We want to build an automatic tissue processor for hospital histology labs, with two heated chambers that run separate programs. At the moment urgent biopsies wait behind the big overnight load. Samples sit in standard 40 x 28 x 6 mm cassettes and go through formalin, alcohols, xylene and molten wax at 65 °C with nobody in the room. I want 500 cassettes or more a night between the two chambers, with at least 14 reagents and 5 waxes on board. Going from one liquid to the next should take ten minutes at most. The protocols also soak under anything from 60 kPa below to 30 kPa above room pressure.

Labs are cramped, so keep it within 950 wide and 800 deep with its doors shut. The edge people load over should be no higher than 1,250, and the machine should weigh under 220 kg empty so that two people can roll it. It runs from one 230 V, 10 A lead with a C14 inlet. Opening a chamber is a one-hand job, 70 N at most, and the lid stays where you leave it. Nobody may open a chamber in mid-step. After a power cut, though, the tissue must still be covered and staff must be able to get it out. Reagents get changed by hand, without tools. Keep the fumes out of the room. Everything outside is wiped with ethanol. The 15-inch touch panel we already buy goes on it (VESA 75, about 3.2 kg).

Plan on 200 a year, at €8,000 for parts and assembly. We're a sheet-metal and machining shop. There's money for a few small moulds but none for press tools, and our deburring tumbler takes nothing much longer than 300 mm.

---

**Moving the liquid, not the tissue**

The cheapest processor to imagine carries a basket from pot to pot. With 250 cassettes a chamber, each pot is about 200 mm across. Nineteen pots in a ring need 3.8 m of circumference, so the ring is at least 1.2 m across and the floor allows 950. Open pots also give off fumes. So the tissue stays in a closed retort and the liquids come to it, drawn in by vacuum and pushed back by air pressure.

The cassettes size the retort. Standing on edge, 26 of them fit a lane, because 26 x 6 = 156 mm and the basket opens 161 between its lips. Four lanes and three stacked baskets make 312 a retort, 624 in all. The tank is 176 x 180 inside. Liquid up to the high sensor, 123 above the floor, is 17.6 x 18 x 12.3 = 3.9 L gross, or about 3.75 L once the steelwork is taken off. It covers the top cassettes by 4 mm, so the machine has to stand level within about 1°.

Every bottle must deliver that charge. Sixteen in one row at a 92 pitch would be 1.47 m wide, so they stand in two rows of eight, 733 across in a bay of 736. Six wax baths sit in an oven above them, nearer the retorts. The retorts hang from the worktop with their valves and stirrer motors below. That stack puts the worktop at 1,120 and the loading rim at 1,129. A bulkhead 430 behind the faces of the door posts separates bottles and baths from hoses, pumps and electrics.

**Twenty-two stations, two retorts**

A valve for each station and retort means 44 stainless solenoid valves, which the €8,000 won't carry. Instead all 22 hoses run to one 316 port ring. A PTFE disc on each face serves one retort: its groove joins one port to the central outlet and its flat face shuts the rest. A gear motor turns it 15° a station.

The spring has 4.5 wire, a 40.5 mean diameter and 3 coils, so about 18 N/mm. Closed up by 25 mm it gives 450 N. Liquid at 35 kPa over the whole 94 mm disc lifts with 243 N at most. At a friction of 0.1 the disc needs no more than 450 x 0.1 x 0.047 = 2.1 N m, and the motor gives 3.

The liquid path is 5 mm or more, except at the strainer, where sixteen 2 mm holes share the flow. Half of the ten minutes for a change is 300 s, so 3.75 L leave at 12.5 ml/s, only 0.64 m/s through a 5 mm port. The lift from the bottom row is under 1 m, about 10 kPa.

**A tank without a press**

A deep-drawn tank needs press tools. I fold a U of 3.04 mm 316, weld on flat ends and a 9.3 mm flange, and passivate it. I design for 70 kPa of vacuum and 35 kPa of pressure. The floor is the largest 3 mm panel: 0.31 x 0.07 x 176² / 3.04² = 73 MPa, against a yield of about 200. The rear end is 6.35 thick because it carries the threaded sensors.

A stirrer shaft through the floor would need a seal that lives in xylene and wax. Magnets turn a PVDF stirrer through the floor instead.

**Closing the lid with one hand**

The FKM gasket is 744 mm long and squeezed 1.3 mm, 14% of its height. I estimate 3.4 N/mm, so 2,500 N, still to be tested. Its centre lies 145 from the hinges and the catch 283, so the catch holds 2,500 x 145 / 283 = 1,300 N. No hand pushes that. A ring of clamps would do it, but not in one movement.

A quarter-turn lever runs a catch pin down two ramps under a hardened keeper: first 3 mm at 45° while the gasket is soft, then 1 mm at 10° under the full load, then a flat where friction holds the lever. An even slope would put more steepness under the full load. Near the end the hand needs 1,280 x (1.3 rise + 1.75 ramp friction + 0.45 bush friction) / 100 = 45 N. With poorer grease, at a friction of 0.15, it is 56 N. The ramps therefore have to stay greased.

The hinges have 0.7° of free play, so the lid can follow the pin. Their friction, 10 N m a pair, exceeds the lid's 5.8 N m, so it stays put. Raising it at the lever takes (10 + 5.8) / 0.283 = 56 N.

A solenoid bolt blocks the catch during a step. Without current the bolt drops, the vent opens and the liquid valve springs shut, so a filled retort keeps its liquid and the lid can be opened.

**Pieces and how they are made**

The cabinet is laser-cut and folded steel, 1.9 mm for the frame and 1.52 for the skins, welded and powder coated. The panels are the frame; a tube frame under skins would add mass and welding. Large panels don't fit the tumbler, so exposed edges are brushed after welding and before the coat. The baths, 357 long, don't fit it either, and their rims, still drawn square, need the same brushing. Shelves, baths and baskets are folded stainless. Full, the machine weighs about 280 kg. On a level floor that averages 70 kg a castor. On an uneven one, or rolling over a sill, two diagonal castors can carry nearly all of it, about 140 kg each. Castors for 100 kg would be 40 kg short, so these have wheels 32 wide and are rated at 150 kg each. That spares only 10 kg a castor, so the first machine must be weighed full, with the parts still to be added in it.

Bottles and caps run to 3,200 a year each, enough for small moulds: HDPE blown, PP injection moulded. Between the dip tube's mouth and the coupling a bottle gives 8.3 x 13.5 x 35.8 cm, less the finger hollows, 3.9 L. A plug with an O-ring slides 18 mm into a PVDF socket, so changing a bottle needs no tool.

Lids are milled aluminium, nickel plated. The levers are sand cast, because their rounded shape would take long to mill. Spindles, plugs and most selector parts are turned. Gaskets are compression moulded. Pumps, solenoid valves, sensors, motors, friction hinges, windows, heaters, supply and castors are bought. Wax hoses, drains and selector have self-limiting 24 V heaters, or wax would set in them.

**Order of assembly**

Weld and coat the frame; fit castors, shelves and socket blocks. Fit electrics, pumps, condensers and air manifolds in the bay behind the bulkhead. Build each retort with its drain valve, stirrer drive, keeper and lock, lower it into the worktop and screw it down. Mount the selector, grease the ramps, fit lids, levers and screen, connect and leak-test. The rear panel, bottles, baths and doors come last.

**Check against the brief**

- Cassettes: met, 624 for 500. Stations: met, 16 reagents and 6 waxes for 14 and 5. Wax at 65 °C: to be tested.
- Separate programs: met for programs of up to 8 reagents, rinses included, and 3 waxes; missed for longer ones. Each retort has its own selector disc, pump and control board. A bottle fills only one retort at a time, though, so with shared bottles one program might have to wait for a reagent, and urgent biopsies would wait again. The controls therefore reserve 16 / 2 = 8 bottles and 6 / 2 = 3 baths for each retort. Still to be checked with the lab: whether its longest program fits in 8, along with the xylene and alcohol that rinse the retort after wax.
- Change of liquid in ten minutes: to be tested, with wax the slowest.
- Soak pressures: the walls meet them. The gasket's 2,500 N exceeds the 1,290 N that 35 kPa puts on the lid, but the seal is to be tested. Each lid hinge then carries about 920 N. When the relief valve opens at 45 kPa, each carries (2,500 + 1,660) x 138 / 283 / 2 = 1,010 N. That is just too much for hinges rated at 1,000 N, so these are rated at 2,000 N.
- Floor space: met, about 823 x 719 of 950 x 800 with the castor pedals turned outward. Loading edge: met, 1,129 under 1,250. Mass: met, 191 kg as drawn, which leaves 29 kg for the parts to be added. The castors allow only 2 x 150 - 280 = 20 kg of that, so heavier parts need stronger castors.
- Mains: met. Heaters take 1,300 W and the 350 W supply about 400 W, so 7.4 A of the 10.
- One-hand opening: less at the lever than the 45 to 56 N of closing, and 56 N at the lid, where 70 is allowed, to be tested with the real gasket. Lid stays put: met, within the hinges' 0.7° of play.
- Lock: not shown against a hard pull. The bolt, 13 from the spindle and rated at 1,500 N across, holds 1,500 x 13 / 100 = 195 N at the lever, and a strong arm can give more. A stronger bolt, or a lever that slips first, is still to be sized. Power cut: met during a soak, by the resting states of bolt, vent and liquid valve. Missed if the power fails while a retort fills or empties, which can leave tissue dry, or if a long cut lets wax set round the baskets. A battery must carry the 24 V side through one change and, even when old, give 350 W x 1/6 h = 58 Wh in those ten minutes. Its charger, its change-over and a place away from heat and vapour are still to be worked out. A question to the buyer: may we count on the hospital's emergency supply to keep wax molten?
- Tool-free reagent change: met, though fingers have only 14.5 mm between an end bottle and the wall. I estimate 15 to 50 N to couple a bottle, to be tested. The plug is an open bore, so a full bottle spills when tilted; it needs a self-closing valve.
- Fumes: partly missed. Retort exhaust passes a condenser and a carbon filter. Plain carbon holds little formaldehyde, so this carbon is impregnated for it. But the bottles breathe into their bay and the fans blow that air out unfiltered. The bay needs its own spark-free fan and a filter of the same carbon, ducted clear of the electrics because xylene vapour burns. The air flow, the filter's size and the duct's route are still to be worked out.
- Ethanol wiping: met by powder coat, stainless, nickel-plated and anodised surfaces. Ethanol crazes acrylic, so the blue windows are 4 mm toughened glass. The touch panel's bezel is polycarbonate, and its maker must say whether that stands ethanol.
- Touch panel: met, on a VESA 75 plate. C14 inlet: met.
- €8,000: not costed; part prices and assembly hours have to be added up before release. The shared port ring, the folded tanks and the absence of press tools serve it.

Some weak spots stay open. A bottle holds only about 0.1 L more than a retort and its hoses take. The lowest strainer holes sit 1.5 mm above the flat floor, so more than 40 ml carries over into the next reagent. A program's first bottle therefore runs short after two or three runs: the strainer needs notches at floor level, and the bottles more height or regular topping up. The oven door is one 800 mm leaf and swings that far into the aisle. If the buyer's aisles can't spare that, it must become two leaves.

The model that follows doesn't have the battery, the valves in the bottle plugs or the bottle bay's fan, filter and duct yet. These hold up release, and so does the lock until it is sized.

design.py (build123d, millimetres) builds the pieces and their assembly, and ends with product, the parts list, where each made piece names the folder of its shop programs. Its other words: bodies: what moves as one, the first standing still; joins: how the copies of a body hold; joints: a tree, each at 0 in the pose drawn; stops: copies that meet at the end of a range; followers: pushed along until they touch; springs: their two ends; cables: drawn only; order: each copy with the way it comes from, and how far; show: about six seconds of the product at work; carries: the load of its use; yearly: how many are made in a year; spec: the ratings, loads, sizes and flows of such a product. Part 1 of 3:

FILE: design.py
"""Enclosed tissue processor with two retorts, 16 reagent bottles and 6 wax baths."""
from build123d import *


# Sheet and plate gauges
T_WIRE, T_TANK, T_SKIN, T_FRAME, T_BRACKET, T_WALL, T_BACK = 0.76, 1.21, 1.52, 1.9, 2.66, 3.04, 6.35
SEAM = 0.2  # open corner of a folded pan
EDGE_BREAK = 0.3  # on the cut edges that a hand meets
TIGHT = 0.03  # holes for pressed pins and bushes are reamed so much under size

# Cabinet: x from its middle, y from the face of the posts, z from the floor
WIDTH, FRONT, REAR, Z_BASE, Z_TOP, TOP_H = 800, -23, 677, 110, 1120, 42
BAY, POST_RETURN, REAR_FLANGE, FLANGE_H = 736, 20, 30, 20
BULKHEAD, Z_ROOF = 430, 850
BACK = BULKHEAD + T_FRAME
STRIP_H, STRIP_SET, FASCIA_H = 12, 4, 80
Z_FASCIA = Z_TOP - TOP_H - STRIP_H - FASCIA_H / 2
RAIL_W, RAIL_T, Z_FLOOR, RAIL_Y = 50, 12, 120, (65, 612)
CASTOR_X, CASTOR_TURN, WHEEL_D, WHEEL_W, TRAIL = 327, -102, 75, 32, 28
Z_CASTOR = Z_FLOOR - RAIL_T
AXLE, PEDAL_PIN = (TRAIL, 0, WHEEL_D / 2 - Z_CASTOR), (40, 0, -25)
SHELF_Y, SHELF_H, BASE_H = 12, 14, 24
Z_BOTTLES = (Z_FLOOR + SHELF_H, 358)
Z_OVEN = 596
ROD_D, GUIDE_L, GUIDE_Y = 6, 300, 60

# Doors
HINGE_L, HINGE_LEAF, HINGE_T, HINGE_K = 50, 20, 2, 6
HINGE_HOLES = [(-11, -17), (-13, 0), (-11, 17)]
DOOR_T = -FRONT - HINGE_K
DOOR_W, DOOR_H, Z_DOOR, DOOR_HINGES, LEFT_OPEN, RIGHT_OPEN = 398.5, 438, 331, 165, 129, 141
WINDOW, WINDOW_LAP, WINDOW_T = (328, 354), 6, 4
OVEN_H, Z_OVEN_DOOR, OVEN_HINGES = 418, 762, 154
OVEN_PAD, OVEN_PAD_T, INSULATION_T = (700, 340), 12, 10
MAGNET_D, CATCH_X, Z_CATCH, STUD_D = 14, 24, 124, 10

# Bottles and baths, each from the middle of its bottom front edge
BOTTLE_W, BOTTLE_H, BOTTLE_PITCH, BOTTLE_Y, SHOULDER, BOTTLE_R = 89, 170, 92, 25, 16, 10
BOTTLE_L, BOTTLE_WALL = 364, 3  # 3.9 L between dip tube and plug
GRIP_Z, GRIP_DEEP, GRIP_L, GRIP_R = (62, 130), 13, 55, 4
NECK_D, NECK_PITCH, NECK_H, NECK_Y = 46, 3, 20, 40
CAP_D, CAP_RIM, CAP_H, CAP_WALL, CAP_THREAD = 54, 59, 21, 3, 7.5
Z_PLUG, SPOUT_D, SPOUT_L = 145, 28, 8
SOCKET_D, SOCKET_DEEP, BLOCK = 16, 20, 30
PLUG_FLANGE, PLUG_L, PLUG_STUB, GROOVE_D, GROOVE_W, GROOVE_Z = 3, 18, 10, 12.6, 2.5, 10
PIPE_D, PIPE_BORE = 8, 6
BATH_W, BATH_L, BATH_H, BATH_PITCH, HANDLE_PITCH, Z_HANDLE = 112, 357, 170, 120, 64, 155
DIP_RUN, DIP_R, DIP_CLEAR = 25, 40, 4
Y_PLUG = BULKHEAD - BLOCK - PLUG_FLANGE

# Retorts: from the middle of the tank, at the worktop
RETORT_X, RETORT_Y = 180, 240
LID_W, LID_FRONT, LID_REAR, LID_R, LID_EDGE, LID_T, LID_GAP = 228, -170, 143, 18, 2, 19.05, 3
FLANGE_T, FLANGE_REAR = 9.3, 175
Z_LID = FLANGE_T + LID_GAP
TANK_W, TANK_L, TANK_DEEP, TANK_R = 176, 180, 151, 8  # 3.75 L cover three baskets
Z_UNDER = -TANK_DEEP - T_WALL
CUT_OUT = (198, -165, 167)  # width, front and rear of the opening in the worktop
SEAL, SEAL_W, SEAL_DEEP, SEAL_SQUEEZE = (TANK_W + 14, TANK_L + 14, 14), 6.4, 5, 1.3
LID_POCKET, LID_POCKET_DEEP = (TANK_W - 6, TANK_L - 6, 12), 9
PIVOT_Y, PIVOT_X, PIVOT_L, PIVOT_T, PIVOT_K, PIVOT_HOLES, PAD_T, LID_OPEN = 145, 65, 60, 7, 16, 18, 10, 100
PIVOT_PIN, PIVOT_HEAD, PIVOT_HEAD_T, LID_PLAY = 8, 11, 1, 0.7  # the pin turns so many degrees freely in its fixed leaf
Z_PAD = FLANGE_T + PAD_T
REBATE = (PIVOT_L + 6, PIVOT_L + 6, 6)
SPINDLE_Y, SPINDLE_D, COLLAR_D, COLLAR_H, STEM_D, STEM_H, SPIGOT_H = -138, 14, 22, 10, 17, 17, 9
BUSH_D, BUSH_L = 16, 12
Z_COLLAR = Z_LID + LID_T + 1
Z_LEVER = Z_COLLAR + COLLAR_H + STEM_H
# Lever sections: along it, half width, top, bottom
LEVER = [(-18, 5, 11, 5), (-14, 11.5, 13.5, 2.5), (-7, 16, 15, 1), (3, 17, 15.5, 0.6), (20, 14, 16, 3), (50, 11.5, 16, 5.5), (85, 10.5, 15, 4.5), (108, 10.5, 13.8, 2.8), (117, 9.5, 13, 2.5)]
LEVER_MID, LEVER_PIN_Z, PIN_D = 8, 5, 5
KEEPER, KEEPER_SLOT, KEEPER_HOLES, RAMP_W, RAMP_FLAT, RAMP_H = (68, 50, 10), (15, 41), 27, 16, 7.5, 4
LEAD_IN, RAMP_ROOT = 3, 3.5  # a lead-in of 45 degrees before the shallow part of each ramp
RAMP = [(RAMP_W, 0), (RAMP_FLAT + LEAD_IN, RAMP_H - LEAD_IN), (RAMP_FLAT, RAMP_H)]  # from the spindle, and deep
CATCH_D, CATCH_L, Z_TAIL, STOP_PINS = 8, 35, -22, [(12.5, PIN_D), (-PIN_D, -12.5)]
LOCK_H, LOCK_POCKET, BOLT_AT, BOLT_LIFT, LATCH_SENSOR_X = 22, (44, 10), (-13, 8.5), 7, 14
DRAIN_Y, DRAIN_D, DRAIN_SPIGOT, DRAIN_L = 70, 26, 20, 19
STRAINER_D, STRAINER_H, STRAINER_THREAD, STRAINER_BORE, STRAINER_TOP = 22, 14, 8, 9, 9
STIRRER_D, STIRRER_T, STIRRER_HUB, VANES, VANE_W, STIRRER_LIFT = 100, 12, 50, 6, 8, 1.5
DISC_D, DISC_T, DRIVE_MAGNET, MAGNET_R, CRADLE_H, MOTOR_HOLES = 44, 18, (12, 6), 13, 28, 47
WET_MAGNET, MAGNET_FLOOR = (12, 10), 1.2
BASKET, Z_REST, REST_X, LANES, DIVIDER_H = (TANK_W - 3, TANK_L - 3, 35), 20, 62, 4, 29
BAIL_D, BAIL_R, BAIL_REACH = 2.5, 4, 72
Z_BAIL = DIVIDER_H + BAIL_D / 2
CASSETTE = (40, 6, 28)  # standard histology cassette, standing on its long edge
G8, G4, PORT_DEEP = (9.73, 0.907), (13.16, 1.337), 9  # G1/8 and G1/4 ports

# Selector: each half from its face of the port ring, z outward
Z_SELECTOR, Y_SELECTOR, RING_D, RING_T, PORTS, PORT_R, PORT_D, OUTLET_D = 660, 553, 140, 32, 24, 40, 5, 7
ROTOR_D, ROTOR_T, CHANNEL, DRIVE_R, DRIVER_T, HUB_D, HUB_L = 94, 10, 5, 30, 10, 34.8, 46
RECESS_R, RECESS_W, RECESS_FROM, RECESS_DEEP = 21, 26, 62, 0.5
SPRING_D, SPRING_WIRE, SPRING_L, SPRING_FREE, THRUST = 45, 4.5, 30, 55, (35, 52, 12)
CUP_D, CUP_BORE, CUP_L, CUP_END, CUP_SCREW_R = 120, 96, 68, 8, 54
GEAR_D, GEAR_L, GEAR_BOSS, GEAR_HOLES, SHAFT_D, KEY, KEYWAY = 36, 115, 22, 14, 8, 3, 5.4
STEP = 360 / PORTS

# Air manifold: from the middle of its lower front edge
MANIFOLD, MANIFOLD_X, Z_MANIFOLD = (140, 50, 35), 250, 610
GALLERY_D, GALLERY_Y, Z_GALLERY, EXHAUST_L, VALVE_X, TRAP_X = 8, (12, 38), 23, 75, (-2, 24, 50), -45
TRAP_THREAD, TRAP_DEEP, TRAP_RECESS, BOWL_D, BOWL_RIM, BOWL_L, BOWL_BORE, WASHER_T = (36, 1.5), 11, 14, 38, 46, 66, 29, 1.6
COIL_L, COIL_R, Z_COIL = 240, 20, 440

# Screen and electrics
SCREEN, SCREEN_AT, PICTURE, BEZEL_T, PANE_T = (362, 285, 40), (-36, 520, 1425), (308, 236), 1, 3
POLE_D, POLE_WALL, POLE_L, POLE_Y, FOOT, FOOT_R, FOOT_EDGE, Z_CLIP, CLIP_T = 30, 2, 350, 620, (104, 70, 20), 8, 4, 1173, 12
POLE_PLATE = (240, 104, 4.76)
CORD_HOLE = (26, 8, 12)  # x, y and diameter in the foot
VESA, VESA_PLATE, ARM_T, EAR, EAR_END, SLIT = 75, 95, 20, 12, 38, 4  # VESA 75 mount
BOARD, BOARD_HOLES, STANDOFF = (150, 100, 1.6), (140, 90), 10
OUTPUTS = ("pump", "stirrer", "selector", "band heater", "liquid valve", "vacuum valve", "pressure valve", "vent valve", "lock", "retort relay", "oven relay", "fan")
INPUTS = ("retort probe", "oven probe", "pressure", "high level", "low level", "overflow", "latch", "home", "encoder")
FAN, FAN_HOLES, INLET = (120, 25), 105, (27.5, 47.5)

UP, DOWN = (Align.CENTER, Align.CENTER, Align.MIN), (Align.CENTER, Align.CENTER, Align.MAX)
CUT = Mode.SUBTRACT
PX, NX, PY, NY, PZ, NZ = (1, 0, 0), (-1, 0, 0), (0, 1, 0), (0, -1, 0), (0, 0, 1), (0, 0, -1)
SIDES = (-1, 1)
PITCH = {3: 0.5, 4: 0.7, 5: 0.8, 6: 1, 8: 1, 12: 1.75, G8[0]: G8[1], G4[0]: G4[1], TRAP_THREAD[0]: TRAP_THREAD[1]}


# Places. A screw's or fitting's place has z pointing out of the work.
def at(x, y, z, way=PZ):
    return Plane((x, y, z), z_dir=way).location


def behind(x, z, y=BACK):
    """On the rear face of the bulkhead, with y upward."""
    return Plane((x, y, z), x_dir=NX, z_dir=PY).location


def row(pitch, count):
    return [(k - (count - 1) / 2) * pitch for k in range(count)]


def grid(dx, dy, z, way=PZ):
    return [at(i * dx / 2, j * dy / 2, z, way) for i in SIDES for j in SIDES]


def ring(r, z, angles, way=PZ):
    return [Rot(0, 0, a) * at(r, 0, z, way) for a in angles]


def on(bases, *places):
    return [base * place for base in bases for place in places]


PIN_X, PIN_Y = (WIDTH + HINGE_K) / 2, -HINGE_K / 2
POSTS = [Location((-PIN_X, PIN_Y, Z_DOOR), (0, 180, 0)), Pos(PIN_X, PIN_Y, Z_DOOR), Pos(PIN_X, PIN_Y, Z_OVEN_DOOR)]
DOORS = [post * Rot(0, 0, angle) for post, angle in zip(POSTS, (LEFT_OPEN, RIGHT_OPEN, 0))]
SPANS = (DOOR_HINGES, DOOR_HINGES, OVEN_HINGES)
POST_AXES, DOOR_AXES = (axes[:2] + [axes[2] * Rot(180, 0, turn)] for axes, turn in ((POSTS, 90), (DOORS, -90)))  # the oven's hinges lie flat on the side
POST_LEAVES, DOOR_LEAVES = ([p * Pos(0, 0, s * z) for p, z in zip(axes, SPANS) for s in SIDES] for axes in (POST_AXES, DOOR_AXES))
POST_SCREWS = on(POST_LEAVES, *[at(x, HINGE_K / 2 - HINGE_T, z, NY) for x, z in HINGE_HOLES])
DOOR_SCREWS = on(DOOR_LEAVES, *[at(x, HINGE_T - HINGE_K / 2, z, PY) for x, z in HINGE_HOLES])
DOOR_FACES = [door * Location((-(w + HINGE_K) / 2, FRONT - PIN_Y, 0), (-90, 0, 0)) for door, w in zip(DOORS, (DOOR_W, DOOR_W, WIDTH))]
DOOR_LINERS = [face * Location((0, 0, DOOR_T - T_SKIN / 2), (turn, 0, 0)) for face, turn in zip(DOOR_FACES, (180, 0, 0))]
DOOR_CATCH, OVEN_CATCH = (CATCH_X - WIDTH / 2 + DOOR_W / 2, Z_DOOR - Z_CATCH), (MAGNET_D + 1 - WIDTH / 2, 0)
MAGNETS = [face * Pos(x, s * y, DOOR_T) for face, (x, y), s in zip(DOOR_FACES, (DOOR_CATCH, DOOR_CATCH, OVEN_CATCH), (-1, 1, 1))]
STUDS = [at(s * CATCH_X, SHELF_Y, Z_CATCH, NY) for s in SIDES]
CASTORS = [Location((s * CASTOR_X, y, Z_CASTOR), (0, 0, CASTOR_TURN)) for y in RAIL_Y for s in SIDES]
STRIPS = [Pos(0, 0, Z_FASCIA + s * (FASCIA_H + STRIP_H) / 2) for s in SIDES]
STRIP_SCREWS = [at(s * RETORT_X, T_FRAME, 0, PY) for s in SIDES]
SHELVES = [Pos(0, 0, z) for z in (*Z_BOTTLES, Z_OVEN, Z_OVEN - SHELF_H)]  # the last one shields the oven's heater
SHELF_SCREWS = [at(s * (BAY / 2 - T_SKIN), y, -8.5, (-s, 0, 0)) for s in SIDES for y in (115, 365)]
STAY_SCREWS = [at(s * 120, BULKHEAD - T_SKIN, -8.5, NY) for s in SIDES]
SHELF_LEAD, SHELF_EARTH = (Pos(x, BULKHEAD - 18, 0) for x in (-140, -100))
GUIDES = [Pos(x, GUIDE_Y, z + ROD_D / 2) for z, pitch in zip((*Z_BOTTLES, Z_OVEN), (BOTTLE_PITCH, BOTTLE_PITCH, BATH_PITCH)) for x in row(pitch, 7)]
BOTTLES = [Pos(x, BOTTLE_Y, z) for z in Z_BOTTLES[::-1] for x in row(BOTTLE_PITCH, 8)]
BATHS = [Pos(x, Y_PLUG - BATH_L, Z_OVEN) for x in row(BATH_PITCH, 6)]
PLUGS = [at(p.position.X, Y_PLUG, p.position.Z + Z_PLUG, PY) for p in BOTTLES + BATHS]
CAP, SPOUT = Pos(0, NECK_Y, BOTTLE_H + NECK_H), at(0, BOTTLE_L + SPOUT_L, Z_PLUG, PY)
HANDLE_SCREWS = [at(s * HANDLE_PITCH / 2, T_TANK, Z_HANDLE, PY) for s in SIDES]
REAGENT_BLOCKS = [Pos(x, BULKHEAD, z + Z_PLUG) for z in Z_BOTTLES[::-1] for x in row(4 * BOTTLE_PITCH, 2)]
WAX_BLOCKS = [Pos(x, BULKHEAD, Z_OVEN + Z_PLUG) for x in row(3 * BATH_PITCH, 2)]
BLOCK_SCREWS = on(REAGENT_BLOCKS, *[at(s * BOTTLE_PITCH, -BLOCK, 0, NY) for s in SIDES]) + on(WAX_BLOCKS, *[at(s * BATH_PITCH / 2, -BLOCK, 0, NY) for s in SIDES])
SOCKET_BARBS = on(PLUGS, Pos(0, 0, PLUG_FLANGE + BLOCK))

RETORTS = [Pos(s * RETORT_X, RETORT_Y, Z_TOP) for s in SIDES]
FLANGE_SCREWS = [Pos(s * (LID_W / 2 - 7.5), y, FLANGE_T) for s in SIDES for y in row(140, 3)]
PIVOTS = [Pos(s * PIVOT_X, PIVOT_Y, Z_PAD) for s in SIDES]
PAD_SCREWS, LID_SCREWS = (on(PIVOTS, *[Pos(s * PIVOT_HOLES, way * PIVOT_HOLES, PIVOT_T) for s in SIDES]) for way in (1, -1))
PIVOT_BARREL = at(0, 0, PIVOT_K / 2, PX)
SPINDLE = Pos(0, SPINDLE_Y, 0)
Z_LOCK = -KEEPER[2] - LOCK_H
KEEPER_SCREWS = [at(s * KEEPER_HOLES, 0, Z_LOCK, NZ) for s in SIDES]
CATCH_PIN, STOP_ARM, LEVER_PIN = at(0, 0, -KEEPER[2] - CATCH_D / 2, PX), at(0, 0, Z_LID - PIN_D / 2 - 0.2, PX), at(0, 1, Z_LEVER + LEVER_PIN_Z, PY)
LOCK, LATCH_SENSOR = SPINDLE * at(*BOLT_AT, Z_LOCK, NZ), SPINDLE * at(LATCH_SENSOR_X, 0, Z_LOCK, NZ)
AIR_PORT, LEVEL_3, LEVEL_2, PROBE = (at(x, TANK_L / 2 + T_BACK, z, PY) for x, z in ((-45, -16), (45, -28), (45, -63), (45, -135)))
DRAIN, TANK_FLOOR, CRADLE = at(0, DRAIN_Y, Z_UNDER, PZ), Pos(0, 0, -TANK_DEEP), Pos(0, 0, Z_UNDER - CRADLE_H)
STIRRER, DISC = TANK_FLOOR * Pos(0, 0, STIRRER_LIFT), Pos(0, 0, Z_UNDER - 1.5)
STIRRER_MAGNETS = ring(MAGNET_R, 0, (0, 180))
MOTOR_SCREWS = grid(MOTOR_HOLES, MOTOR_HOLES, -5, NZ)
BASKETS = on(RETORTS, *[Pos(0, 0, Z_REST - TANK_DEEP + k * BASKET[2]) for k in range(3)])
LANE = (BASKET[0] - T_WIRE) / LANES

SELECTOR = Plane((0, Y_SELECTOR, Z_SELECTOR), x_dir=PZ, z_dir=NX).location
RING_FACES = [Rot(turn, 0, 0) * Pos(0, 0, RING_T / 2) for turn in (0, 180)]
HALVES = on([SELECTOR], *RING_FACES)
ROTORS = on(HALVES, Rot(0, 0, STEP / 2))  # parked between the last station and the first
STATIONS = [(k + 1.5) * STEP for k in range(PORTS - 2)]
STATION_PORTS = ring(RING_D / 2, 0, STATIONS, PX)
OUTLETS = [Rot(turn, 0, 0) * ring(RING_D / 2, RING_T / 4, [STEP / 2], PX)[0] for turn in (0, 180)]
QUARTERS = (45, 135, 225, 315)
CUP_SCREWS, GEAR_SCREWS = ring(CUP_SCREW_R, CUP_L + T_BRACKET, QUARTERS), ring(GEAR_HOLES, CUP_L - CUP_END + 2, QUARTERS, NZ)
CUP_THREADS, CUP_THREAD_L = on(RING_FACES, *ring(CUP_SCREW_R, 0, QUARTERS)), 11
DRIVE_PINS, HOME = ring(DRIVE_R, ROTOR_T, (90, 270)), Rot(0, 0, STEP / 2) * at(CUP_D / 2, 0, ROTOR_T + DRIVER_T / 2, PX)
ARMS = [Location((s * (RING_T / 2 + CUP_L), BACK, Z_SELECTOR), (0, 90 - 90 * s, 0)) for s in SIDES]
ARM_SCREWS = [at(22, T_BRACKET, z, PY) for z in (-45, 45)]

MANIFOLDS = [Pos(s * MANIFOLD_X, BACK, Z_MANIFOLD) for s in SIDES]
MANIFOLD_SCREWS = [at(x, MANIFOLD[1], 8, PY) for x in (-17, 50)]
VALVES = [Pos(x, MANIFOLD[1] / 2, MANIFOLD[2]) for x in VALVE_X]
VALVE_SCREWS = [Pos(s * 8, s * 17, 20) for s in SIDES]
TRAP = Pos(TRAP_X, MANIFOLD[1] / 2, 0)
GAUGE, RELIEF = (at(s * MANIFOLD[0] / 2, GALLERY_Y[0], Z_GALLERY, (s, 0, 0)) for s in SIDES)
AIR_IN, AIR_OUT = TRAP * Pos(0, 6, MANIFOLD[2]), at(MANIFOLD[0] / 2, GALLERY_Y[1], Z_GALLERY, PX)
PUMP_PORTS = [at(x, MANIFOLD[1] / 2, 0, NZ) for x in VALVE_X[:2]]
PUMPS, FILTER = [Pos(s * MANIFOLD_X, 560, Z_FLOOR + T_FRAME) for s in SIDES], Pos(0, 520, Z_FLOOR + T_FRAME)
UNIT_SCREWS = [Pos(s * 65, 0, 4) for s in SIDES]
COILS = [Pos(s * 230, BACK + PIPE_D / 2 + 0.75, Z_COIL) for s in SIDES]
COIL_CLIPS = on(COILS, Pos(0, 0, 0), Pos(0, 0, -4 * COIL_R))
CLIP_SCREW = at(0, -PIPE_D / 2, 12, PY)

BOARDS = [behind(s * 265, 1045) for s in SIDES]
SOCKETS = {**{name: (x, -42) for name, x in zip(OUTPUTS, row(-10.5, 12))}, **{name: (x, 42) for name, x in zip(INPUTS, row(14, 9))}, "power": (67, -20), "screen": (67, 15)}
STANDOFFS = on(BOARDS, *grid(*BOARD_HOLES, 0))
SUPPLY, TERMINALS = behind(0, 1050), behind(0, 875)
SUPPLY_SCREWS = grid(150, 50, -T_FRAME, NZ)
RELAYS = [behind(x, 945) for x in row(70, 3)]
RELAY_SCREWS, TERMINAL_SCREWS = [Pos(0, s * 23.8, 3) for s in SIDES], [Pos(s * 40, 0, 4) for s in SIDES]
GROMMETS = [behind(s * x, z) for x, z in ((180, 905), (265, 950), (130, 905)) for s in SIDES] + [behind(SHELF_LEAD.position.X, Z_OVEN + 30)]
OVEN_PROBE = behind(0, Z_ROOF - 50)
FANS, MAINS = [at(s * 200, REAR - T_SKIN, 1000, NY) for s in SIDES], behind(0, 900, REAR)
FAN_SCREWS, INLET_SCREWS = grid(FAN_HOLES, FAN_HOLES, -T_SKIN, NZ), [Pos(s * 20, 0, 3) for s in SIDES]
PANEL_SCREWS = [at(s * (WIDTH - REAR_FLANGE) / 2, REAR, z, PY) for s in SIDES for z in (150, 595, 1040)]
POLE, FOOT_GRIP = Pos(0, POLE_Y, Z_TOP), T_FRAME + POLE_PLATE[2]
FOOT_SCREWS, POLE_SCREW = grid(80, 44, -FOOT_GRIP, NZ), at(0, FOOT[1] / 2, FOOT[2] / 2, PY)
MONITOR = behind(SCREEN_AT[0], SCREEN_AT[2], SCREEN_AT[1] + SCREEN[2])
PANE = Pos(0, 3, BEZEL_T - SCREEN[2])
VESA_SCREWS, NOSE_SCREWS = grid(VESA, VESA, T_WALL), [at(s * 12, 0, 0, NZ) for s in SIDES]
ARM, CLAMP_SCREW = Pos(0, POLE_Y, SCREEN_AT[2]), at(EAR, 28, 0, PX)

# Earth studs: for the incoming wire, for the bonding wires, then on rear panel, oven floor and both retorts
CRADLE_EARTH = Plane((45, 0, 17), x_dir=PY, z_dir=PX).location
EARTHS = [behind(-75, 875), behind(85, 875), at(70, REAR - T_SKIN, 900, NY), SHELVES[2] * SHELF_EARTH, *on(RETORTS, CRADLE * CRADLE_EARTH)]


def beyond(places, grip):
    """Where these screws come out of the sheet."""
    return on(places, at(0, 0, -grip, NZ))


# Clinch nuts by thread, and by the sheet that they are pressed into
CLINCH = {3: (4.2, 6.3, 1.5), 4: (5.4, 7.9, 2)}  # hole, body, height
CRADLE_NUTS = beyond(MOTOR_SCREWS, 5 + T_BRACKET) + beyond([CRADLE_EARTH], T_BRACKET)
CLINCHED = {
    3: {"Liner-1": beyond(STANDOFFS, T_FRAME) + beyond(on([TERMINALS], *TERMINAL_SCREWS), 4 + T_FRAME),
        "Left side-1": beyond(POST_SCREWS[:6], HINGE_T + T_FRAME), "Right side-1": beyond(POST_SCREWS[6:], HINGE_T + T_FRAME),
        **{f"Door liner-{k + 1}": beyond(DOOR_SCREWS[6 * k:6 * k + 6], HINGE_T + T_SKIN) + beyond([MAGNETS[k]], T_SKIN) for k in range(2)},
        "Oven door-1": beyond(DOOR_SCREWS[12:], HINGE_T + T_SKIN), "Oven door liner-1": beyond(MAGNETS[2:], T_SKIN),
        "Rear panel-1": beyond(on([MAINS], *INLET_SCREWS), 3 + T_SKIN)},
    4: {"Liner-1": [nut for screws, held in (
            (on(SHELVES, *SHELF_SCREWS) + on(SHELVES[1:], *STAY_SCREWS), T_SKIN), (BLOCK_SCREWS, BLOCK), (on(ARMS, *ARM_SCREWS), T_BRACKET), (on(MANIFOLDS, *MANIFOLD_SCREWS), MANIFOLD[1]),
            (on(COIL_CLIPS, CLIP_SCREW), 0.75), (on(RELAYS, *RELAY_SCREWS), 3), (EARTHS[:2], 0)) for nut in beyond(screws, held + T_FRAME)],
        "Left side-1": beyond(PANEL_SCREWS[:3], T_SKIN + T_FRAME), "Right side-1": beyond(PANEL_SCREWS[3:], T_SKIN + T_FRAME),
        "Rear floor-1": beyond(on(PUMPS + [FILTER], *UNIT_SCREWS), 4 + T_FRAME), "Worktop-1": beyond(on(RETORTS, *FLANGE_SCREWS), FLANGE_T + T_FRAME),
        "Rear panel-1": beyond(EARTHS[2:3], T_SKIN), "Shelf-2": beyond(EARTHS[3:4], T_SKIN),
        **{f"Motor cradle-{k}": on([retort * CRADLE], *CRADLE_NUTS) for k, retort in enumerate(RETORTS, 1)}},
}


# Features
def holes(d, places, depth=30, top=0):
    with Locations(*on(places, Pos(0, 0, top))):
        Cylinder(d / 2, depth, align=DOWN, mode=CUT)


def drilled(d, places, depth, top=0):
    """Blind holes that end in the drill's point."""
    holes(d, places, depth, top)
    with Locations(*on(places, Pos(0, 0, top - depth))):
        Cone(0, d / 2, 0.3 * d, align=DOWN, mode=CUT)


def tapped(d, places, depth, top=0):
    """Blind threads, drilled two pitches deeper."""
    drilled(round(d - PITCH[d], 1), places, depth + 2 * PITCH[d], top)
    holes(d, places, depth, top)


def sunk(d, places, depth=30):
    """Holes for ISO 10642 screws."""
    with Locations(*places):
        CounterSinkHole(1.1 * d / 2, 1.12 * d, depth, 90)


def clinch_holes(host, place=Pos()):
    for d, hosts in CLINCHED.items():
        if host in hosts:
            holes(CLINCH[d][0], on([place.inverse()], *hosts[host]), 3)


def block(x, y, z, mode=Mode.ADD):
    with Locations((x[0], y[0], z[0])):
        Box(x[1] - x[0], y[1] - y[0], z[1] - z[0], align=(Align.MIN,) * 3, mode=mode)


def rod(d, z0, z1, place=Pos(), mode=Mode.ADD):
    with Locations(place * Pos(0, 0, z0)):
        Cylinder(d / 2, z1 - z0, align=UP, mode=mode)


def hexagon(flats, z0, z1, mode=Mode.ADD):
    with BuildPart() as prism:
        with BuildSketch(Plane.XY.offset(z0)):
            RegularPolygon(flats / 2, 6, major_radius=False)
        extrude(amount=z1 - z0)
    add(prism.part, mode=mode)


def span(size):
    return -size / 2, size / 2


def turned(*profile):
    """A round piece from its outline, as diameter and z."""
    with BuildPart() as piece:
        with BuildSketch(Plane.XZ):
            Polygon(*[(d / 2, z) for d, z in profile], align=None)
        revolve(axis=Axis.Z)
    return piece.part


def sleeve(outside, inside, z0, z1):
    return turned((inside, z0), (outside, z0), (outside, z1), (inside, z1))


def folded(t, *points, r=None):
    """Section of a bent sheet whose outer face runs anticlockwise through the points."""
    with BuildSketch() as section:
        with BuildLine():
            FilletPolyline(*points, radius=(r or t) + t)
            offset(amount=t, side=Side.LEFT)
        make_face()
    return section.sketch


def pan(w, d, h, t, ends=None):
    """A sheet on z = 0 with four flanges folded up; ends: its section along y, if that has lips."""
    with BuildPart() as piece:
        for plane, across, along, points in ((Plane.XZ, w, d, None), (Plane.YZ, d, w, ends)):
            with BuildSketch(plane):
                add(folded(t, *(points or [(-across / 2, h), (-across / 2, 0), (across / 2, 0), (across / 2, h)])))
            extrude(amount=along / 2 - 2 * t, both=True)
            if not points:  # the flanges reach on to the corner seams; their weld beads are left out
                with BuildSketch(plane):
                    with Locations(*[(s * (across - t) / 2, h / 2 + t) for s in SIDES]):
                        Rectangle(t, h - 2 * t)
                extrude(amount=along / 2 - t - SEAM, both=True)
    return piece.part


def deburred(piece, t, shortest=10):
    """A piece t thick with its cut edges broken on both faces; corner reliefs and the holes for screws and clinch nuts stay square."""
    with BuildPart() as sheet:
        add(piece)
        cut_faces = sheet.faces().filter_by(lambda face: any(abs(edge.length - t) < 0.01 for edge in face.edges()))
        chamfer([edge for edge in cut_faces.edges().filter_by(GeomType.LINE) if edge.length > shortest], EDGE_BREAK)
    return sheet.part


def plate(w, d, t, r=2):
    with BuildPart() as piece:
        with BuildSketch():
            RectangleRounded(w, d, r)
        extrude(amount=t)
    return piece.part


def wire(d, bore, r, *points):
    """Rod or tube bent through the points."""
    with BuildPart() as piece:
        with BuildLine() as path:
            FilletPolyline(*points, radius=r)
        with BuildSketch(Plane(points[0], z_dir=Vector(points[1]) - Vector(points[0]))):
            Circle(d / 2)
            if bore:
                Circle(bore / 2, mode=CUT)
        sweep(path=path.wire())
    return piece.part


def slots(plane, length, width, *spots):
    with BuildPart() as cutters:
        with BuildSketch(plane):
            with Locations(*spots):
                SlotOverall(length, width)
        extrude(amount=4, both=True)
    add(cutters.part, mode=CUT)


# Cabinet
def side_panel(s):
    post, edge, rear = BAY / 2 + T_FRAME, WIDTH / 2, REAR - T_SKIN
    with BuildPart() as side:
        with BuildSketch(Plane.XY.offset(Z_BASE)):
            add(folded(T_FRAME, (post, POST_RETURN), (post, 0), (edge, 0), (edge, rear), (edge - REAR_FLANGE, rear)))
        extrude(amount=Z_TOP - TOP_H - Z_BASE)
        if s < 0:
            mirror(about=Plane.YZ, mode=Mode.REPLACE)
        clinch_holes("Left side-1" if s < 0 else "Right side-1")
    return side.part


def make_left_side():
    return side_panel(-1)


def make_right_side():
    return side_panel(1)


def make_liner():
    """Inner walls and bulkhead in one; the plumbing and electrics hang on its back"""
    edge = BAY / 2 + T_FRAME
    with BuildPart() as liner:
        with BuildSketch(Plane.XY.offset(Z_FLOOR)):
            add(folded(T_FRAME, (edge, 2 * T_FRAME), (edge, BACK), (-edge, BACK), (-edge, 2 * T_FRAME)))
        extrude(amount=Z_TOP - T_FRAME - Z_FLOOR)
        clinch_holes("Liner-1")
        holes(4.5, on([SUPPLY], *SUPPLY_SCREWS))
        holes(8.2, [OVEN_PROBE])
        holes(18, SOCKET_BARBS, top=5)
        holes(30, GROMMETS)
        slots(Plane.XZ.offset(-BULKHEAD), 70, 10, *[(x, z + 185) for x in row(120, 6) for z in Z_BOTTLES])  # fumes leave the bottle bay
        for s in SIDES:  # the fans draw air up the hollow sides and past the retorts
            slots(Plane.YZ.offset(s * BAY / 2), 70, 10, *[(100, Z_ROOF + 70 + z) for z in row(20, 4)])
            slots(Plane.XZ.offset(-BULKHEAD), 70, 10, *[(s * 148, Z_TOP - 60 + z) for z in row(20, 4)])
    return liner.part


def make_oven_roof():
    return pan(BAY, BULKHEAD, FLANGE_H, T_FRAME)


def make_front_plate():
    height = Z_TOP - T_FRAME - Z_ROOF
    with BuildPart() as front:
        add(Location((0, 0, Z_ROOF + height / 2), (-90, 0, 0)) * pan(BAY, height, FLANGE_H, T_FRAME))
        holes(4.5, on(STRIPS, *STRIP_SCREWS))
    return front.part


def make_rear_floor():
    depth = REAR - T_SKIN - T_FRAME - BACK
    with BuildPart() as floor:
        add(Pos(0, BACK + depth / 2, Z_FLOOR) * pan(WIDTH - 2 * T_FRAME, depth, FLANGE_H, T_FRAME))
        clinch_holes("Rear floor-1")
        holes(16, CASTORS[2:], top=20)
    return floor.part


def make_castor_rail():
    with BuildPart() as rail:
        Box(WIDTH - 2 * T_FRAME, RAIL_W, RAIL_T, align=DOWN)
        holes(12, [Pos(s * CASTOR_X, 0, 0) for s in SIDES])
    return rail.part


def make_worktop():
    with BuildPart() as top:
        add(Location((0, (FRONT + REAR) / 2, Z_TOP), (180, 0, 0)) * pan(WIDTH, REAR - FRONT, TOP_H, T_FRAME))
        with Locations(*on(RETORTS, Pos(0, (CUT_OUT[1] + CUT_OUT[2]) / 2, -5))):
            add(plate(CUT_OUT[0], CUT_OUT[2] - CUT_OUT[1], 10, 4), mode=CUT)
        clinch_holes("Worktop-1")
        holes(4.5, on([POLE], *FOOT_SCREWS))
        holes(CORD_HOLE[2] + 10, [POLE * Pos(*CORD_HOLE[:2])])
    return top.part


def make_fascia():
    return pan(WIDTH, FASCIA_H, -FRONT, T_SKIN)


def make_trim_strip():
    with BuildPart() as strip:
        block(span(WIDTH - 2 * STRIP_SET), (FRONT + STRIP_SET, 0), span(STRIP_H))
        tapped(4, STRIP_SCREWS, 10, -T_FRAME)
    return strip.part


def make_rear_panel():
    face = Plane.XZ.offset(-REAR)
    with BuildPart() as panel:
        with Locations(behind(0, (Z_BASE + Z_TOP - TOP_H) / 2, REAR - T_SKIN)):
            add(plate(WIDTH - 8, Z_TOP - TOP_H - Z_BASE - 2, T_SKIN))
        holes(4.5, PANEL_SCREWS + on(FANS, *FAN_SCREWS))
        clinch_holes("Rear panel-1")
        with Locations(MAINS):
            Box(*INLET, 10, mode=CUT)
        slots(face, 90, 6, *[(p.position.X, z + dz) for p in FANS for z in (p.position.Z, 220) for dz in row(11, 9)])
    return panel.part


def shelf(front):
    depth = BULKHEAD - SHELF_Y
    with BuildPart() as piece:
        add(Location((0, SHELF_Y + depth / 2, 0), (0, 180, 0)) * pan(BAY, depth, SHELF_H, T_SKIN, [(-depth / 2, front), (-depth / 2, 0), (depth / 2, 0), (depth / 2, SHELF_H)]))
        holes(4.5, SHELF_SCREWS)
    return piece.part


def make_base():
    with BuildPart() as base:
        add(shelf(BASE_H))
        holes(4.5, on([Pos(0, 0, -Z_BOTTLES[0])], *STUDS), 5)
    return base.part


def make_shelf():
    with BuildPart() as piece:
        add(shelf(SHELF_H))
        holes(4.5, STAY_SCREWS)
        clinch_holes("Shelf-2", SHELVES[2])
        holes(10, [SHELF_LEAD])  # drain, or way out for the heater's lead
    return piece.part


def make_guide_rod():
    return sleeve(ROD_D, 0, 0, GUIDE_L)


def make_insulation():
    return plate(BAY - 24, BULKHEAD - 64, INSULATION_T)


def door_liner(w, h, opening, host, place):
    with BuildPart() as liner:
        Box(w - 2 * T_SKIN, h - 2 * T_SKIN, T_SKIN)
        with Locations((0, 0, -2)):
            add(plate(*opening, 4, 5), mode=CUT)
        clinch_holes(host, place)
    return liner.part


def make_door():
    with BuildPart() as door:
        add(pan(DOOR_W, DOOR_H, DOOR_T, T_SKIN))
        add(plate(*WINDOW, T_SKIN, 5), mode=CUT)
    return door.part


def make_door_liner():
    return door_liner(DOOR_W, DOOR_H, [size + 2 * WINDOW_LAP + 1 for size in WINDOW], "Door liner-2", DOOR_LINERS[1])


def make_window():
    return plate(*[size + 2 * WINDOW_LAP for size in WINDOW], WINDOW_T, 5)


def make_oven_door():
    with BuildPart() as door:
        add(pan(WIDTH, OVEN_H, DOOR_T, T_SKIN))
        clinch_holes("Oven door-1", DOOR_FACES[2])
    return door.part


def make_oven_door_liner():
    return door_liner(WIDTH, OVEN_H, [size + 1 for size in OVEN_PAD], "Oven door liner-1", DOOR_LINERS[2])


def make_door_insulation():
    return plate(*OVEN_PAD, OVEN_PAD_T, 5)


STUD = [(0, SHELF_Y), (STUD_D - 1, SHELF_Y), (STUD_D, SHELF_Y - 0.5), (STUD_D, 0), (3, 0), (3, -1.5), (4, -1.5), (4, -6.5), (3, -7), (0, -7)]


def make_catch_stud():
    return turned(*STUD)


# Bottles and baths
def grip(s, inset):
    """The hollow for the fingers, on side s of a bottle."""
    floor, low, high = BOTTLE_W / 2 - GRIP_DEEP - inset, GRIP_Z[0] - 0.6 * inset, GRIP_Z[1] + 0.6 * inset
    with BuildPart() as hollow:
        with BuildSketch(Plane.XZ.offset(5)) as section:
            Polygon(*[(s * x, z) for x, z in ((floor, low + 5), (floor + 30, low - 10), (floor + 30, high + 10), (floor, high - 5))], align=None)
            fillet(section.vertices(), GRIP_R + 1 + inset)
        extrude(amount=-5 - GRIP_L - inset, dir=NY)
        fillet(hollow.faces().sort_by(Axis.Y)[-1].edges(), GRIP_R + inset)
    return hollow.part


def bottle_body(inset):
    """The outside of the bottle, or its inside."""
    half, top = BOTTLE_W / 2 - inset, BOTTLE_H - inset
    slope = SHOULDER - 0.6 * inset
    with BuildPart() as body:
        with BuildSketch(Plane.XZ.offset(-inset)) as section:
            Polygon((-half, inset), (half, inset), (half, top - slope), (half - slope, top), (slope - half, top), (-half, top - slope), align=None)
            fillet(section.vertices(), BOTTLE_R + 1 - inset)
        extrude(amount=2 * inset - BOTTLE_L)
        fillet(body.faces().filter_by(Axis.Y).edges(), BOTTLE_R - inset)
        add([grip(s, inset) for s in SIDES], mode=CUT)
        fillet(body.edges(Select.NEW), GRIP_R - inset / 2)
        rod(NECK_D - 2 * inset, -NECK_H - 8, 0, CAP)
        rod(SPOUT_D - 2 * inset, -SPOUT_L - 8, 0, SPOUT)
        if inset:  # the wall flows round the roots of both necks
            fillet([e for e in body.edges().filter_by(GeomType.CIRCLE) if e.is_closed and e.center().Z < BOTTLE_H and e.center().Y < BOTTLE_L], inset)
    return body.part


def make_bottle():
    with BuildPart() as bottle:
        add(bottle_body(0))
        add(bottle_body(BOTTLE_WALL), mode=CUT)
    return bottle.part


SKIRT = CAP_WALL - CAP_H
CAP_INSIDE = [(NECK_D + 1.5, SKIRT), (NECK_D + 1, -CAP_THREAD - 0.5), (NECK_D, -CAP_THREAD), (NECK_D, 0), (2, 0), (2, CAP_WALL)]  # with a breather


def make_bottle_cap():
    """From the rim of the neck, on which its ceiling seals."""
    with BuildPart() as cap:
        add(turned((CAP_D - 3, CAP_WALL), (CAP_D - 1, CAP_WALL - 1), (CAP_D, SKIRT + 3), (CAP_RIM - 0.2, SKIRT + 2.5), (CAP_RIM, SKIRT), *CAP_INSIDE))
        with Locations(*ring(CAP_D / 2 - 0.6, SKIRT + 2, range(0, 360, 30))):  # grip ribs
            Cone(1.4, 1, CAP_H - 4, align=UP)
    return cap.part


PLUG_END = PLUG_FLANGE + PLUG_L
NOSE_D, PIPE_SEAT = SOCKET_D - 0.2, PIPE_D + 0.1
PLUG = [(PIPE_BORE, PLUG_END), (NOSE_D - 2, PLUG_END), (NOSE_D, PLUG_END - 2), (NOSE_D, GROOVE_Z + GROOVE_W), (GROOVE_D, GROOVE_Z + GROOVE_W), (GROOVE_D, GROOVE_Z), (NOSE_D, GROOVE_Z),
        (NOSE_D, PLUG_FLANGE), (SPOUT_D, PLUG_FLANGE), (SPOUT_D, 0), (12, 0), (12, -PLUG_STUB), (PIPE_SEAT, -PLUG_STUB), (PIPE_SEAT, 0), (PIPE_BORE, 0)]


def make_bottle_plug():
    return turned(*PLUG)


def make_bath_plug():
    return turned(*PLUG)


def dip(floor):
    """From the plug's seat forward and down to the floor."""
    return wire(PIPE_D, PIPE_BORE, DIP_R, (0, 0, 0), (0, -DIP_RUN - DIP_R, 0), (0, -DIP_RUN - DIP_R, floor + DIP_CLEAR - Z_PLUG))


def make_dip_tube():
    return dip(BOTTLE_WALL)


def make_dip_pipe():
    return dip(T_TANK)


def make_wax_bath():
    with BuildPart() as bath:
        with BuildSketch(Plane.YZ):
            add(folded(T_TANK, (0, BATH_H), (0, 0), (BATH_L, 0), (BATH_L, BATH_H)))
        extrude(amount=BATH_W / 2 - T_TANK, both=True)
        holes(4.5, HANDLE_SCREWS)
        holes(12.2, [at(0, BATH_L, Z_PLUG, PY)])
    return bath.part


def make_bath_side():
    return plate(BATH_L, BATH_H, T_TANK, 2 * T_TANK)


def socket_block(pitch, count, screws):
    with BuildPart() as bar:
        block(span(pitch * (count - 1) + 40), (-BLOCK, 0), span(BLOCK))
        mouths = [at(x, -BLOCK, 0, NY) for x in row(pitch, count)]
        drilled(SOCKET_D, mouths, SOCKET_DEEP)
        with Locations(*mouths):
            Cone(SOCKET_D / 2, SOCKET_D / 2 + 1.5, 1.5, align=DOWN, mode=CUT)
        holes(G8[0], mouths, BLOCK)
        holes(4.5, [at(s * screws, -BLOCK, 0, NY) for s in SIDES], BLOCK)
    return bar.part


def make_reagent_socket_block():
    return socket_block(BOTTLE_PITCH, 4, BOTTLE_PITCH)


def make_wax_socket_block():
    return socket_block(BATH_PITCH, 3, BATH_PITCH / 2)


# Retort
def make_retort_flange():
    with BuildPart() as flange:
        with Locations((0, (LID_FRONT + FLANGE_REAR) / 2)):
            add(plate(LID_W, FLANGE_REAR - LID_FRONT, FLANGE_T, LID_R))
        add(plate(TANK_W, TANK_L, FLANGE_T, 2), mode=CUT)
        holes(KEEPER_SLOT[1], [SPINDLE], top=FLANGE_T)
        sunk(4, FLANGE_SCREWS)
        holes(6, PAD_SCREWS)
        holes(5, on([SPINDLE], *KEEPER_SCREWS), 50)
    return flange.part


def make_retort_wall():
    edge = TANK_W / 2 + T_WALL
    with BuildPart() as wall:
        with BuildSketch(Plane.XZ):
            add(folded(T_WALL, (-edge, 0), (-edge, Z_UNDER), (edge, Z_UNDER), (edge, 0), r=TANK_R))
        extrude(amount=TANK_L / 2, both=True)
        holes(DRAIN_SPIGOT + 0.2, [DRAIN], top=10)
    return wall.part


def retort_end(y, t):
    with BuildPart() as end:
        with BuildSketch(Plane.XZ.offset(-y)) as outline:
            Rectangle(TANK_W + 2 * T_WALL + 6, 3 - Z_UNDER, align=(Align.CENTER, Align.MAX))
            fillet(outline.vertices().group_by(Axis.Y)[0], TANK_R + T_WALL + 3)
        extrude(amount=-t)
    return end.part


def make_retort_front():
    return retort_end(-TANK_L / 2 - T_WALL, T_WALL)


def make_retort_back():
    with BuildPart() as back:
        add(retort_end(TANK_L / 2, T_BACK))
        holes(G8[0], [AIR_PORT, LEVEL_3, LEVEL_2, PROBE])
    return back.part


def make_rest_rod():
    return sleeve(ROD_D, 0, *span(TANK_L))


DRAIN_BOSS = [(G4[0], T_WALL), (DRAIN_SPIGOT, T_WALL), (DRAIN_SPIGOT, 0), (DRAIN_D, 0), (DRAIN_D, -DRAIN_L), (G4[0], -DRAIN_L)]
STRAINER = [(0, STRAINER_H), (STRAINER_D - 2, STRAINER_H), (STRAINER_D, STRAINER_H - 1), (STRAINER_D, 0), (11.4, 0), (11.4, -2), (G4[0], -2), (G4[0], 0.8 - STRAINER_THREAD), (11.5, -STRAINER_THREAD), (0, -STRAINER_THREAD)]
STRAINER_HOLES = ring(STRAINER_D / 2, 2.5, range(0, 360, 45), PX) + ring(STRAINER_D / 2, 6.5, range(0, 360, 45), PX)
STIRRER_PIN = [(0, 15), (5, 15), (6, 14.5), (6, STIRRER_LIFT), (12, STIRRER_LIFT), (12, 0), (0, 0)]


def make_drain_boss():
    return turned(*DRAIN_BOSS)


def make_strainer():
    with BuildPart() as strainer:
        add(turned(*STRAINER))
        drilled(STRAINER_BORE, [at(0, 0, -STRAINER_THREAD, NZ)], STRAINER_THREAD + STRAINER_TOP)
        holes(2, STRAINER_HOLES, STRAINER_D / 2 - 3)
    return strainer.part


def make_stirrer_pin():
    return turned(*STIRRER_PIN)


def stirrer_outline():
    with BuildSketch() as star:
        Circle(STIRRER_HUB / 2)
        for k in range(VANES // 2):
            SlotOverall(STIRRER_D, VANE_W, rotation=k * 360 / VANES)
        fillet([v for v in star.vertices() if abs(Vector(v).length - STIRRER_HUB / 2) < 0.01], 4)
    return star.sketch


def make_stirrer():
    with BuildPart() as stirrer:
        extrude(stirrer_outline(), STIRRER_T)
        holes(6.2, [Pos(0, 0, STIRRER_T)])
        holes(WET_MAGNET[0] - 3 * TIGHT, STIRRER_MAGNETS, STIRRER_T - MAGNET_FLOOR, STIRRER_T)  # the drive pulls its magnets onto the floor
    return stirrer.part


DISC_SCREW = at(0, DISC_D / 2, -12, PY)


def make_magnet_disc():
    with BuildPart() as disc:
        add(sleeve(DISC_D, SHAFT_D, -DISC_T, 0))
        holes(DRIVE_MAGNET[0] + 0.1, STIRRER_MAGNETS, DRIVE_MAGNET[1])
        holes(4, [DISC_SCREW], DISC_D / 2)
    return disc.part


def make_motor_cradle():
    with BuildPart() as cradle:
        with BuildSketch(Plane.XZ):
            add(folded(T_BRACKET, (-45, CRADLE_H), (-45, 0), (45, 0), (45, CRADLE_H)))
        extrude(amount=32, both=True)
        holes(DISC_D + 3, [Pos(0, 0, 5)])
        holes(CLINCH[4][0], CRADLE_NUTS, 3)
    return cradle.part


def make_lock_block():
    """Under the keeper; the catch pin turns in its pocket, and the bolt rises through its floor"""
    with BuildPart() as lock:
        with Locations(SPINDLE * Pos(0, 0, Z_LOCK)):
            Box(*KEEPER[:2], LOCK_H, align=UP)
        holes(LOCK_POCKET[0], [SPINDLE], LOCK_POCKET[1], -KEEPER[2])
        holes(SPINDLE_D + 2, [SPINDLE], -Z_LOCK)
        holes(12, [LOCK])
        holes(8, [LATCH_SENSOR])
        holes(5.5, on([SPINDLE], *KEEPER_SCREWS))
    return lock.part


def make_keeper():
    under = -KEEPER[2]
    with BuildPart() as keeper:
        Box(*KEEPER, align=DOWN)
        with BuildSketch(Plane.XZ) as ramps:  # two greased ramps, down which the catch pin draws the lid
            Polygon(*[(s * x, under + deep) for s in SIDES for x, deep in RAMP[::s]], align=None)
            fillet(ramps.vertices().group_by(Axis.Y)[-1], RAMP_ROOT)
        extrude(amount=KEEPER[1], both=True, mode=CUT)
        with BuildSketch():
            SlotOverall(*KEEPER_SLOT[::-1], rotation=90)
        extrude(amount=under, mode=CUT)
        holes(5.5, KEEPER_SCREWS, -Z_LOCK)
    return keeper.part


def make_hinge_pad():
    with BuildPart() as pad:
        block(span(PIVOT_L), (PIVOT_HOLES - 10, PIVOT_HOLES + 10), (-PAD_T, 0))
        holes(6.6, [Pos(s * PIVOT_HOLES, PIVOT_HOLES, 0) for s in SIDES])
    return pad.part


def seal_line(grow):
    """The gasket's centre line, moved outward."""
    return SEAL[0] + 2 * grow, SEAL[1] + 2 * grow, SEAL[2] + grow

def make_lid():
    top = Z_LID + LID_T
    with BuildPart() as lid:
        with Locations((0, (LID_FRONT + LID_REAR) / 2, Z_LID)):
            add(plate(LID_W, LID_REAR - LID_FRONT, LID_T, LID_R))
        fillet(lid.edges().group_by(Axis.Z)[-1], LID_EDGE)
        with BuildSketch(Plane.XY.offset(Z_LID)):
            RectangleRounded(*seal_line(SEAL_W / 2))
            RectangleRounded(*seal_line(-SEAL_W / 2), mode=CUT)
        extrude(amount=SEAL_DEEP, mode=CUT)
        with BuildSketch(Plane.XY.offset(Z_LID)):
            RectangleRounded(*LID_POCKET)
        extrude(amount=LID_POCKET_DEEP, mode=CUT)
        with Locations(*PIVOTS):
            add(plate(*REBATE[:2], LID_T, REBATE[2]), mode=CUT)
        holes(6, LID_SCREWS)
        holes(BUSH_D - TIGHT, [SPINDLE], top=top)
        drilled(PIN_D - TIGHT, [SPINDLE * at(x, y, Z_LID, NZ) for x, y in STOP_PINS], 12)
    return lid.part


def make_lid_gasket():
    """60 Shore A, from the floor of its groove; the narrow lip is drawn free, before the flange squeezes it"""
    lip = -SEAL_DEEP - LID_GAP - SEAL_SQUEEZE
    root = 1 - SEAL_DEEP
    with BuildPart() as gasket:
        for s, mode in ((1, Mode.ADD), (-1, CUT)):
            for z, half in ((0, SEAL_W / 2 + 0.3), (root, SEAL_W / 2 + 0.3), (root - 0.4, 1.7), (lip, 0.5)):
                with BuildSketch(Plane.XY.offset(z)):
                    RectangleRounded(*seal_line(s * half))
            loft(ruled=True, mode=mode)
    return gasket.part


SPINDLE_OUTLINE = [(0, Z_LEVER + SPIGOT_H), (SPINDLE_D - 1, Z_LEVER + SPIGOT_H), (SPINDLE_D - 0.06, Z_LEVER + SPIGOT_H - 0.5), (SPINDLE_D - 0.06, Z_TAIL + 0.5), (SPINDLE_D - 1, Z_TAIL), (0, Z_TAIL)]
STEM = [(SPINDLE_D, COLLAR_H + STEM_H), (STEM_D, COLLAR_H + STEM_H), (STEM_D, COLLAR_H), (COLLAR_D - 2, COLLAR_H), (COLLAR_D, COLLAR_H - 1), (COLLAR_D, 0), (SPINDLE_D, 0)]


def make_lever_stem():
    return turned(*STEM)


def make_spindle():
    with BuildPart() as spindle:
        add(turned(*SPINDLE_OUTLINE))
        holes(CATCH_D - TIGHT, [CATCH_PIN], top=15)
        holes(PIN_D - TIGHT, [STOP_ARM, LEVER_PIN], top=15)
    return spindle.part


def lever_casting():
    with BuildPart() as casting:
        for x, half, top, bottom in LEVER:
            with BuildSketch(Plane.YZ.offset(x)):
                with BuildLine():
                    for z in (top, bottom):
                        crown = LEVER_MID + (z - LEVER_MID) * 8 / 7
                        Bezier((-half, LEVER_MID), (-0.97 * half, crown), (0.97 * half, crown), (half, LEVER_MID), weights=(1, 7 / 3, 7 / 3, 1))
                make_face()
        loft()
        Cone(STEM_D / 2 + 1, STEM_D / 2 + 2, 5, align=UP)
    return casting.part


LEVER_BORE, LEVER_HOLE, LEVER_HOLE_L = at(0, 0, 0, NZ), at(0, 20, LEVER_PIN_Z, PY), 32


def make_lever():
    with BuildPart() as lever:
        add(lever_casting())
        drilled(SPINDLE_D - 0.5, [LEVER_BORE], SPIGOT_H + 0.5)
        holes(SPINDLE_D, [LEVER_BORE], SPIGOT_H + 0.5)
        drilled(PIN_D, [LEVER_HOLE], LEVER_HOLE_L)
    return lever.part


def make_basket():
    (w, d, h), lip = BASKET, 8
    with BuildPart() as basket:
        add(pan(w, d, h, T_WIRE, [(lip - d / 2, h), (-d / 2, h), (-d / 2, 0), (d / 2, 0), (d / 2, h), (d / 2 - lip, h)]))
        slots(Plane.XY.rotated((0, 0, 90)), 70, 10, *[(y, x + dx) for x in row(LANE, LANES) for dx in row(18, 2) for y in row(80, 2)])
    return basket.part


def make_divider():
    with BuildPart() as divider:
        block(span(T_WIRE), span(BASKET[1] - 18), (T_WIRE, DIVIDER_H))
        rod(BAIL_D + 5.5, *span(T_WIRE), at(0, 0, Z_BAIL + 0.5, PX))
        holes(BAIL_D + 1, [at(1, 0, Z_BAIL + 0.5, PX)])
        slots(Plane.YZ, 60, 10, *[(y, DIVIDER_H / 2) for y in row(78, 2)])
    return divider.part


def make_basket_cover():
    with BuildPart() as cover:
        add(plate(*BASKET[:2], T_SKIN, 4))
        slots(Plane.XY.rotated((0, 0, 90)), 150, 20, *[(0, x) for x in row(LANE, LANES)])
    return cover.part


BAIL_LEG, BAIL_END = LANE + BAIL_R, LANE - 8  # it hooks into the outer dividers
BAIL = [(-BAIL_END, 0, 0), (-BAIL_LEG, 0, 0), (-BAIL_LEG, -BAIL_REACH, 0), (BAIL_LEG, -BAIL_REACH, 0), (BAIL_LEG, 0, 0), (BAIL_END, 0, 0)]


def make_bail():
    return wire(BAIL_D, 0, BAIL_R, *BAIL)
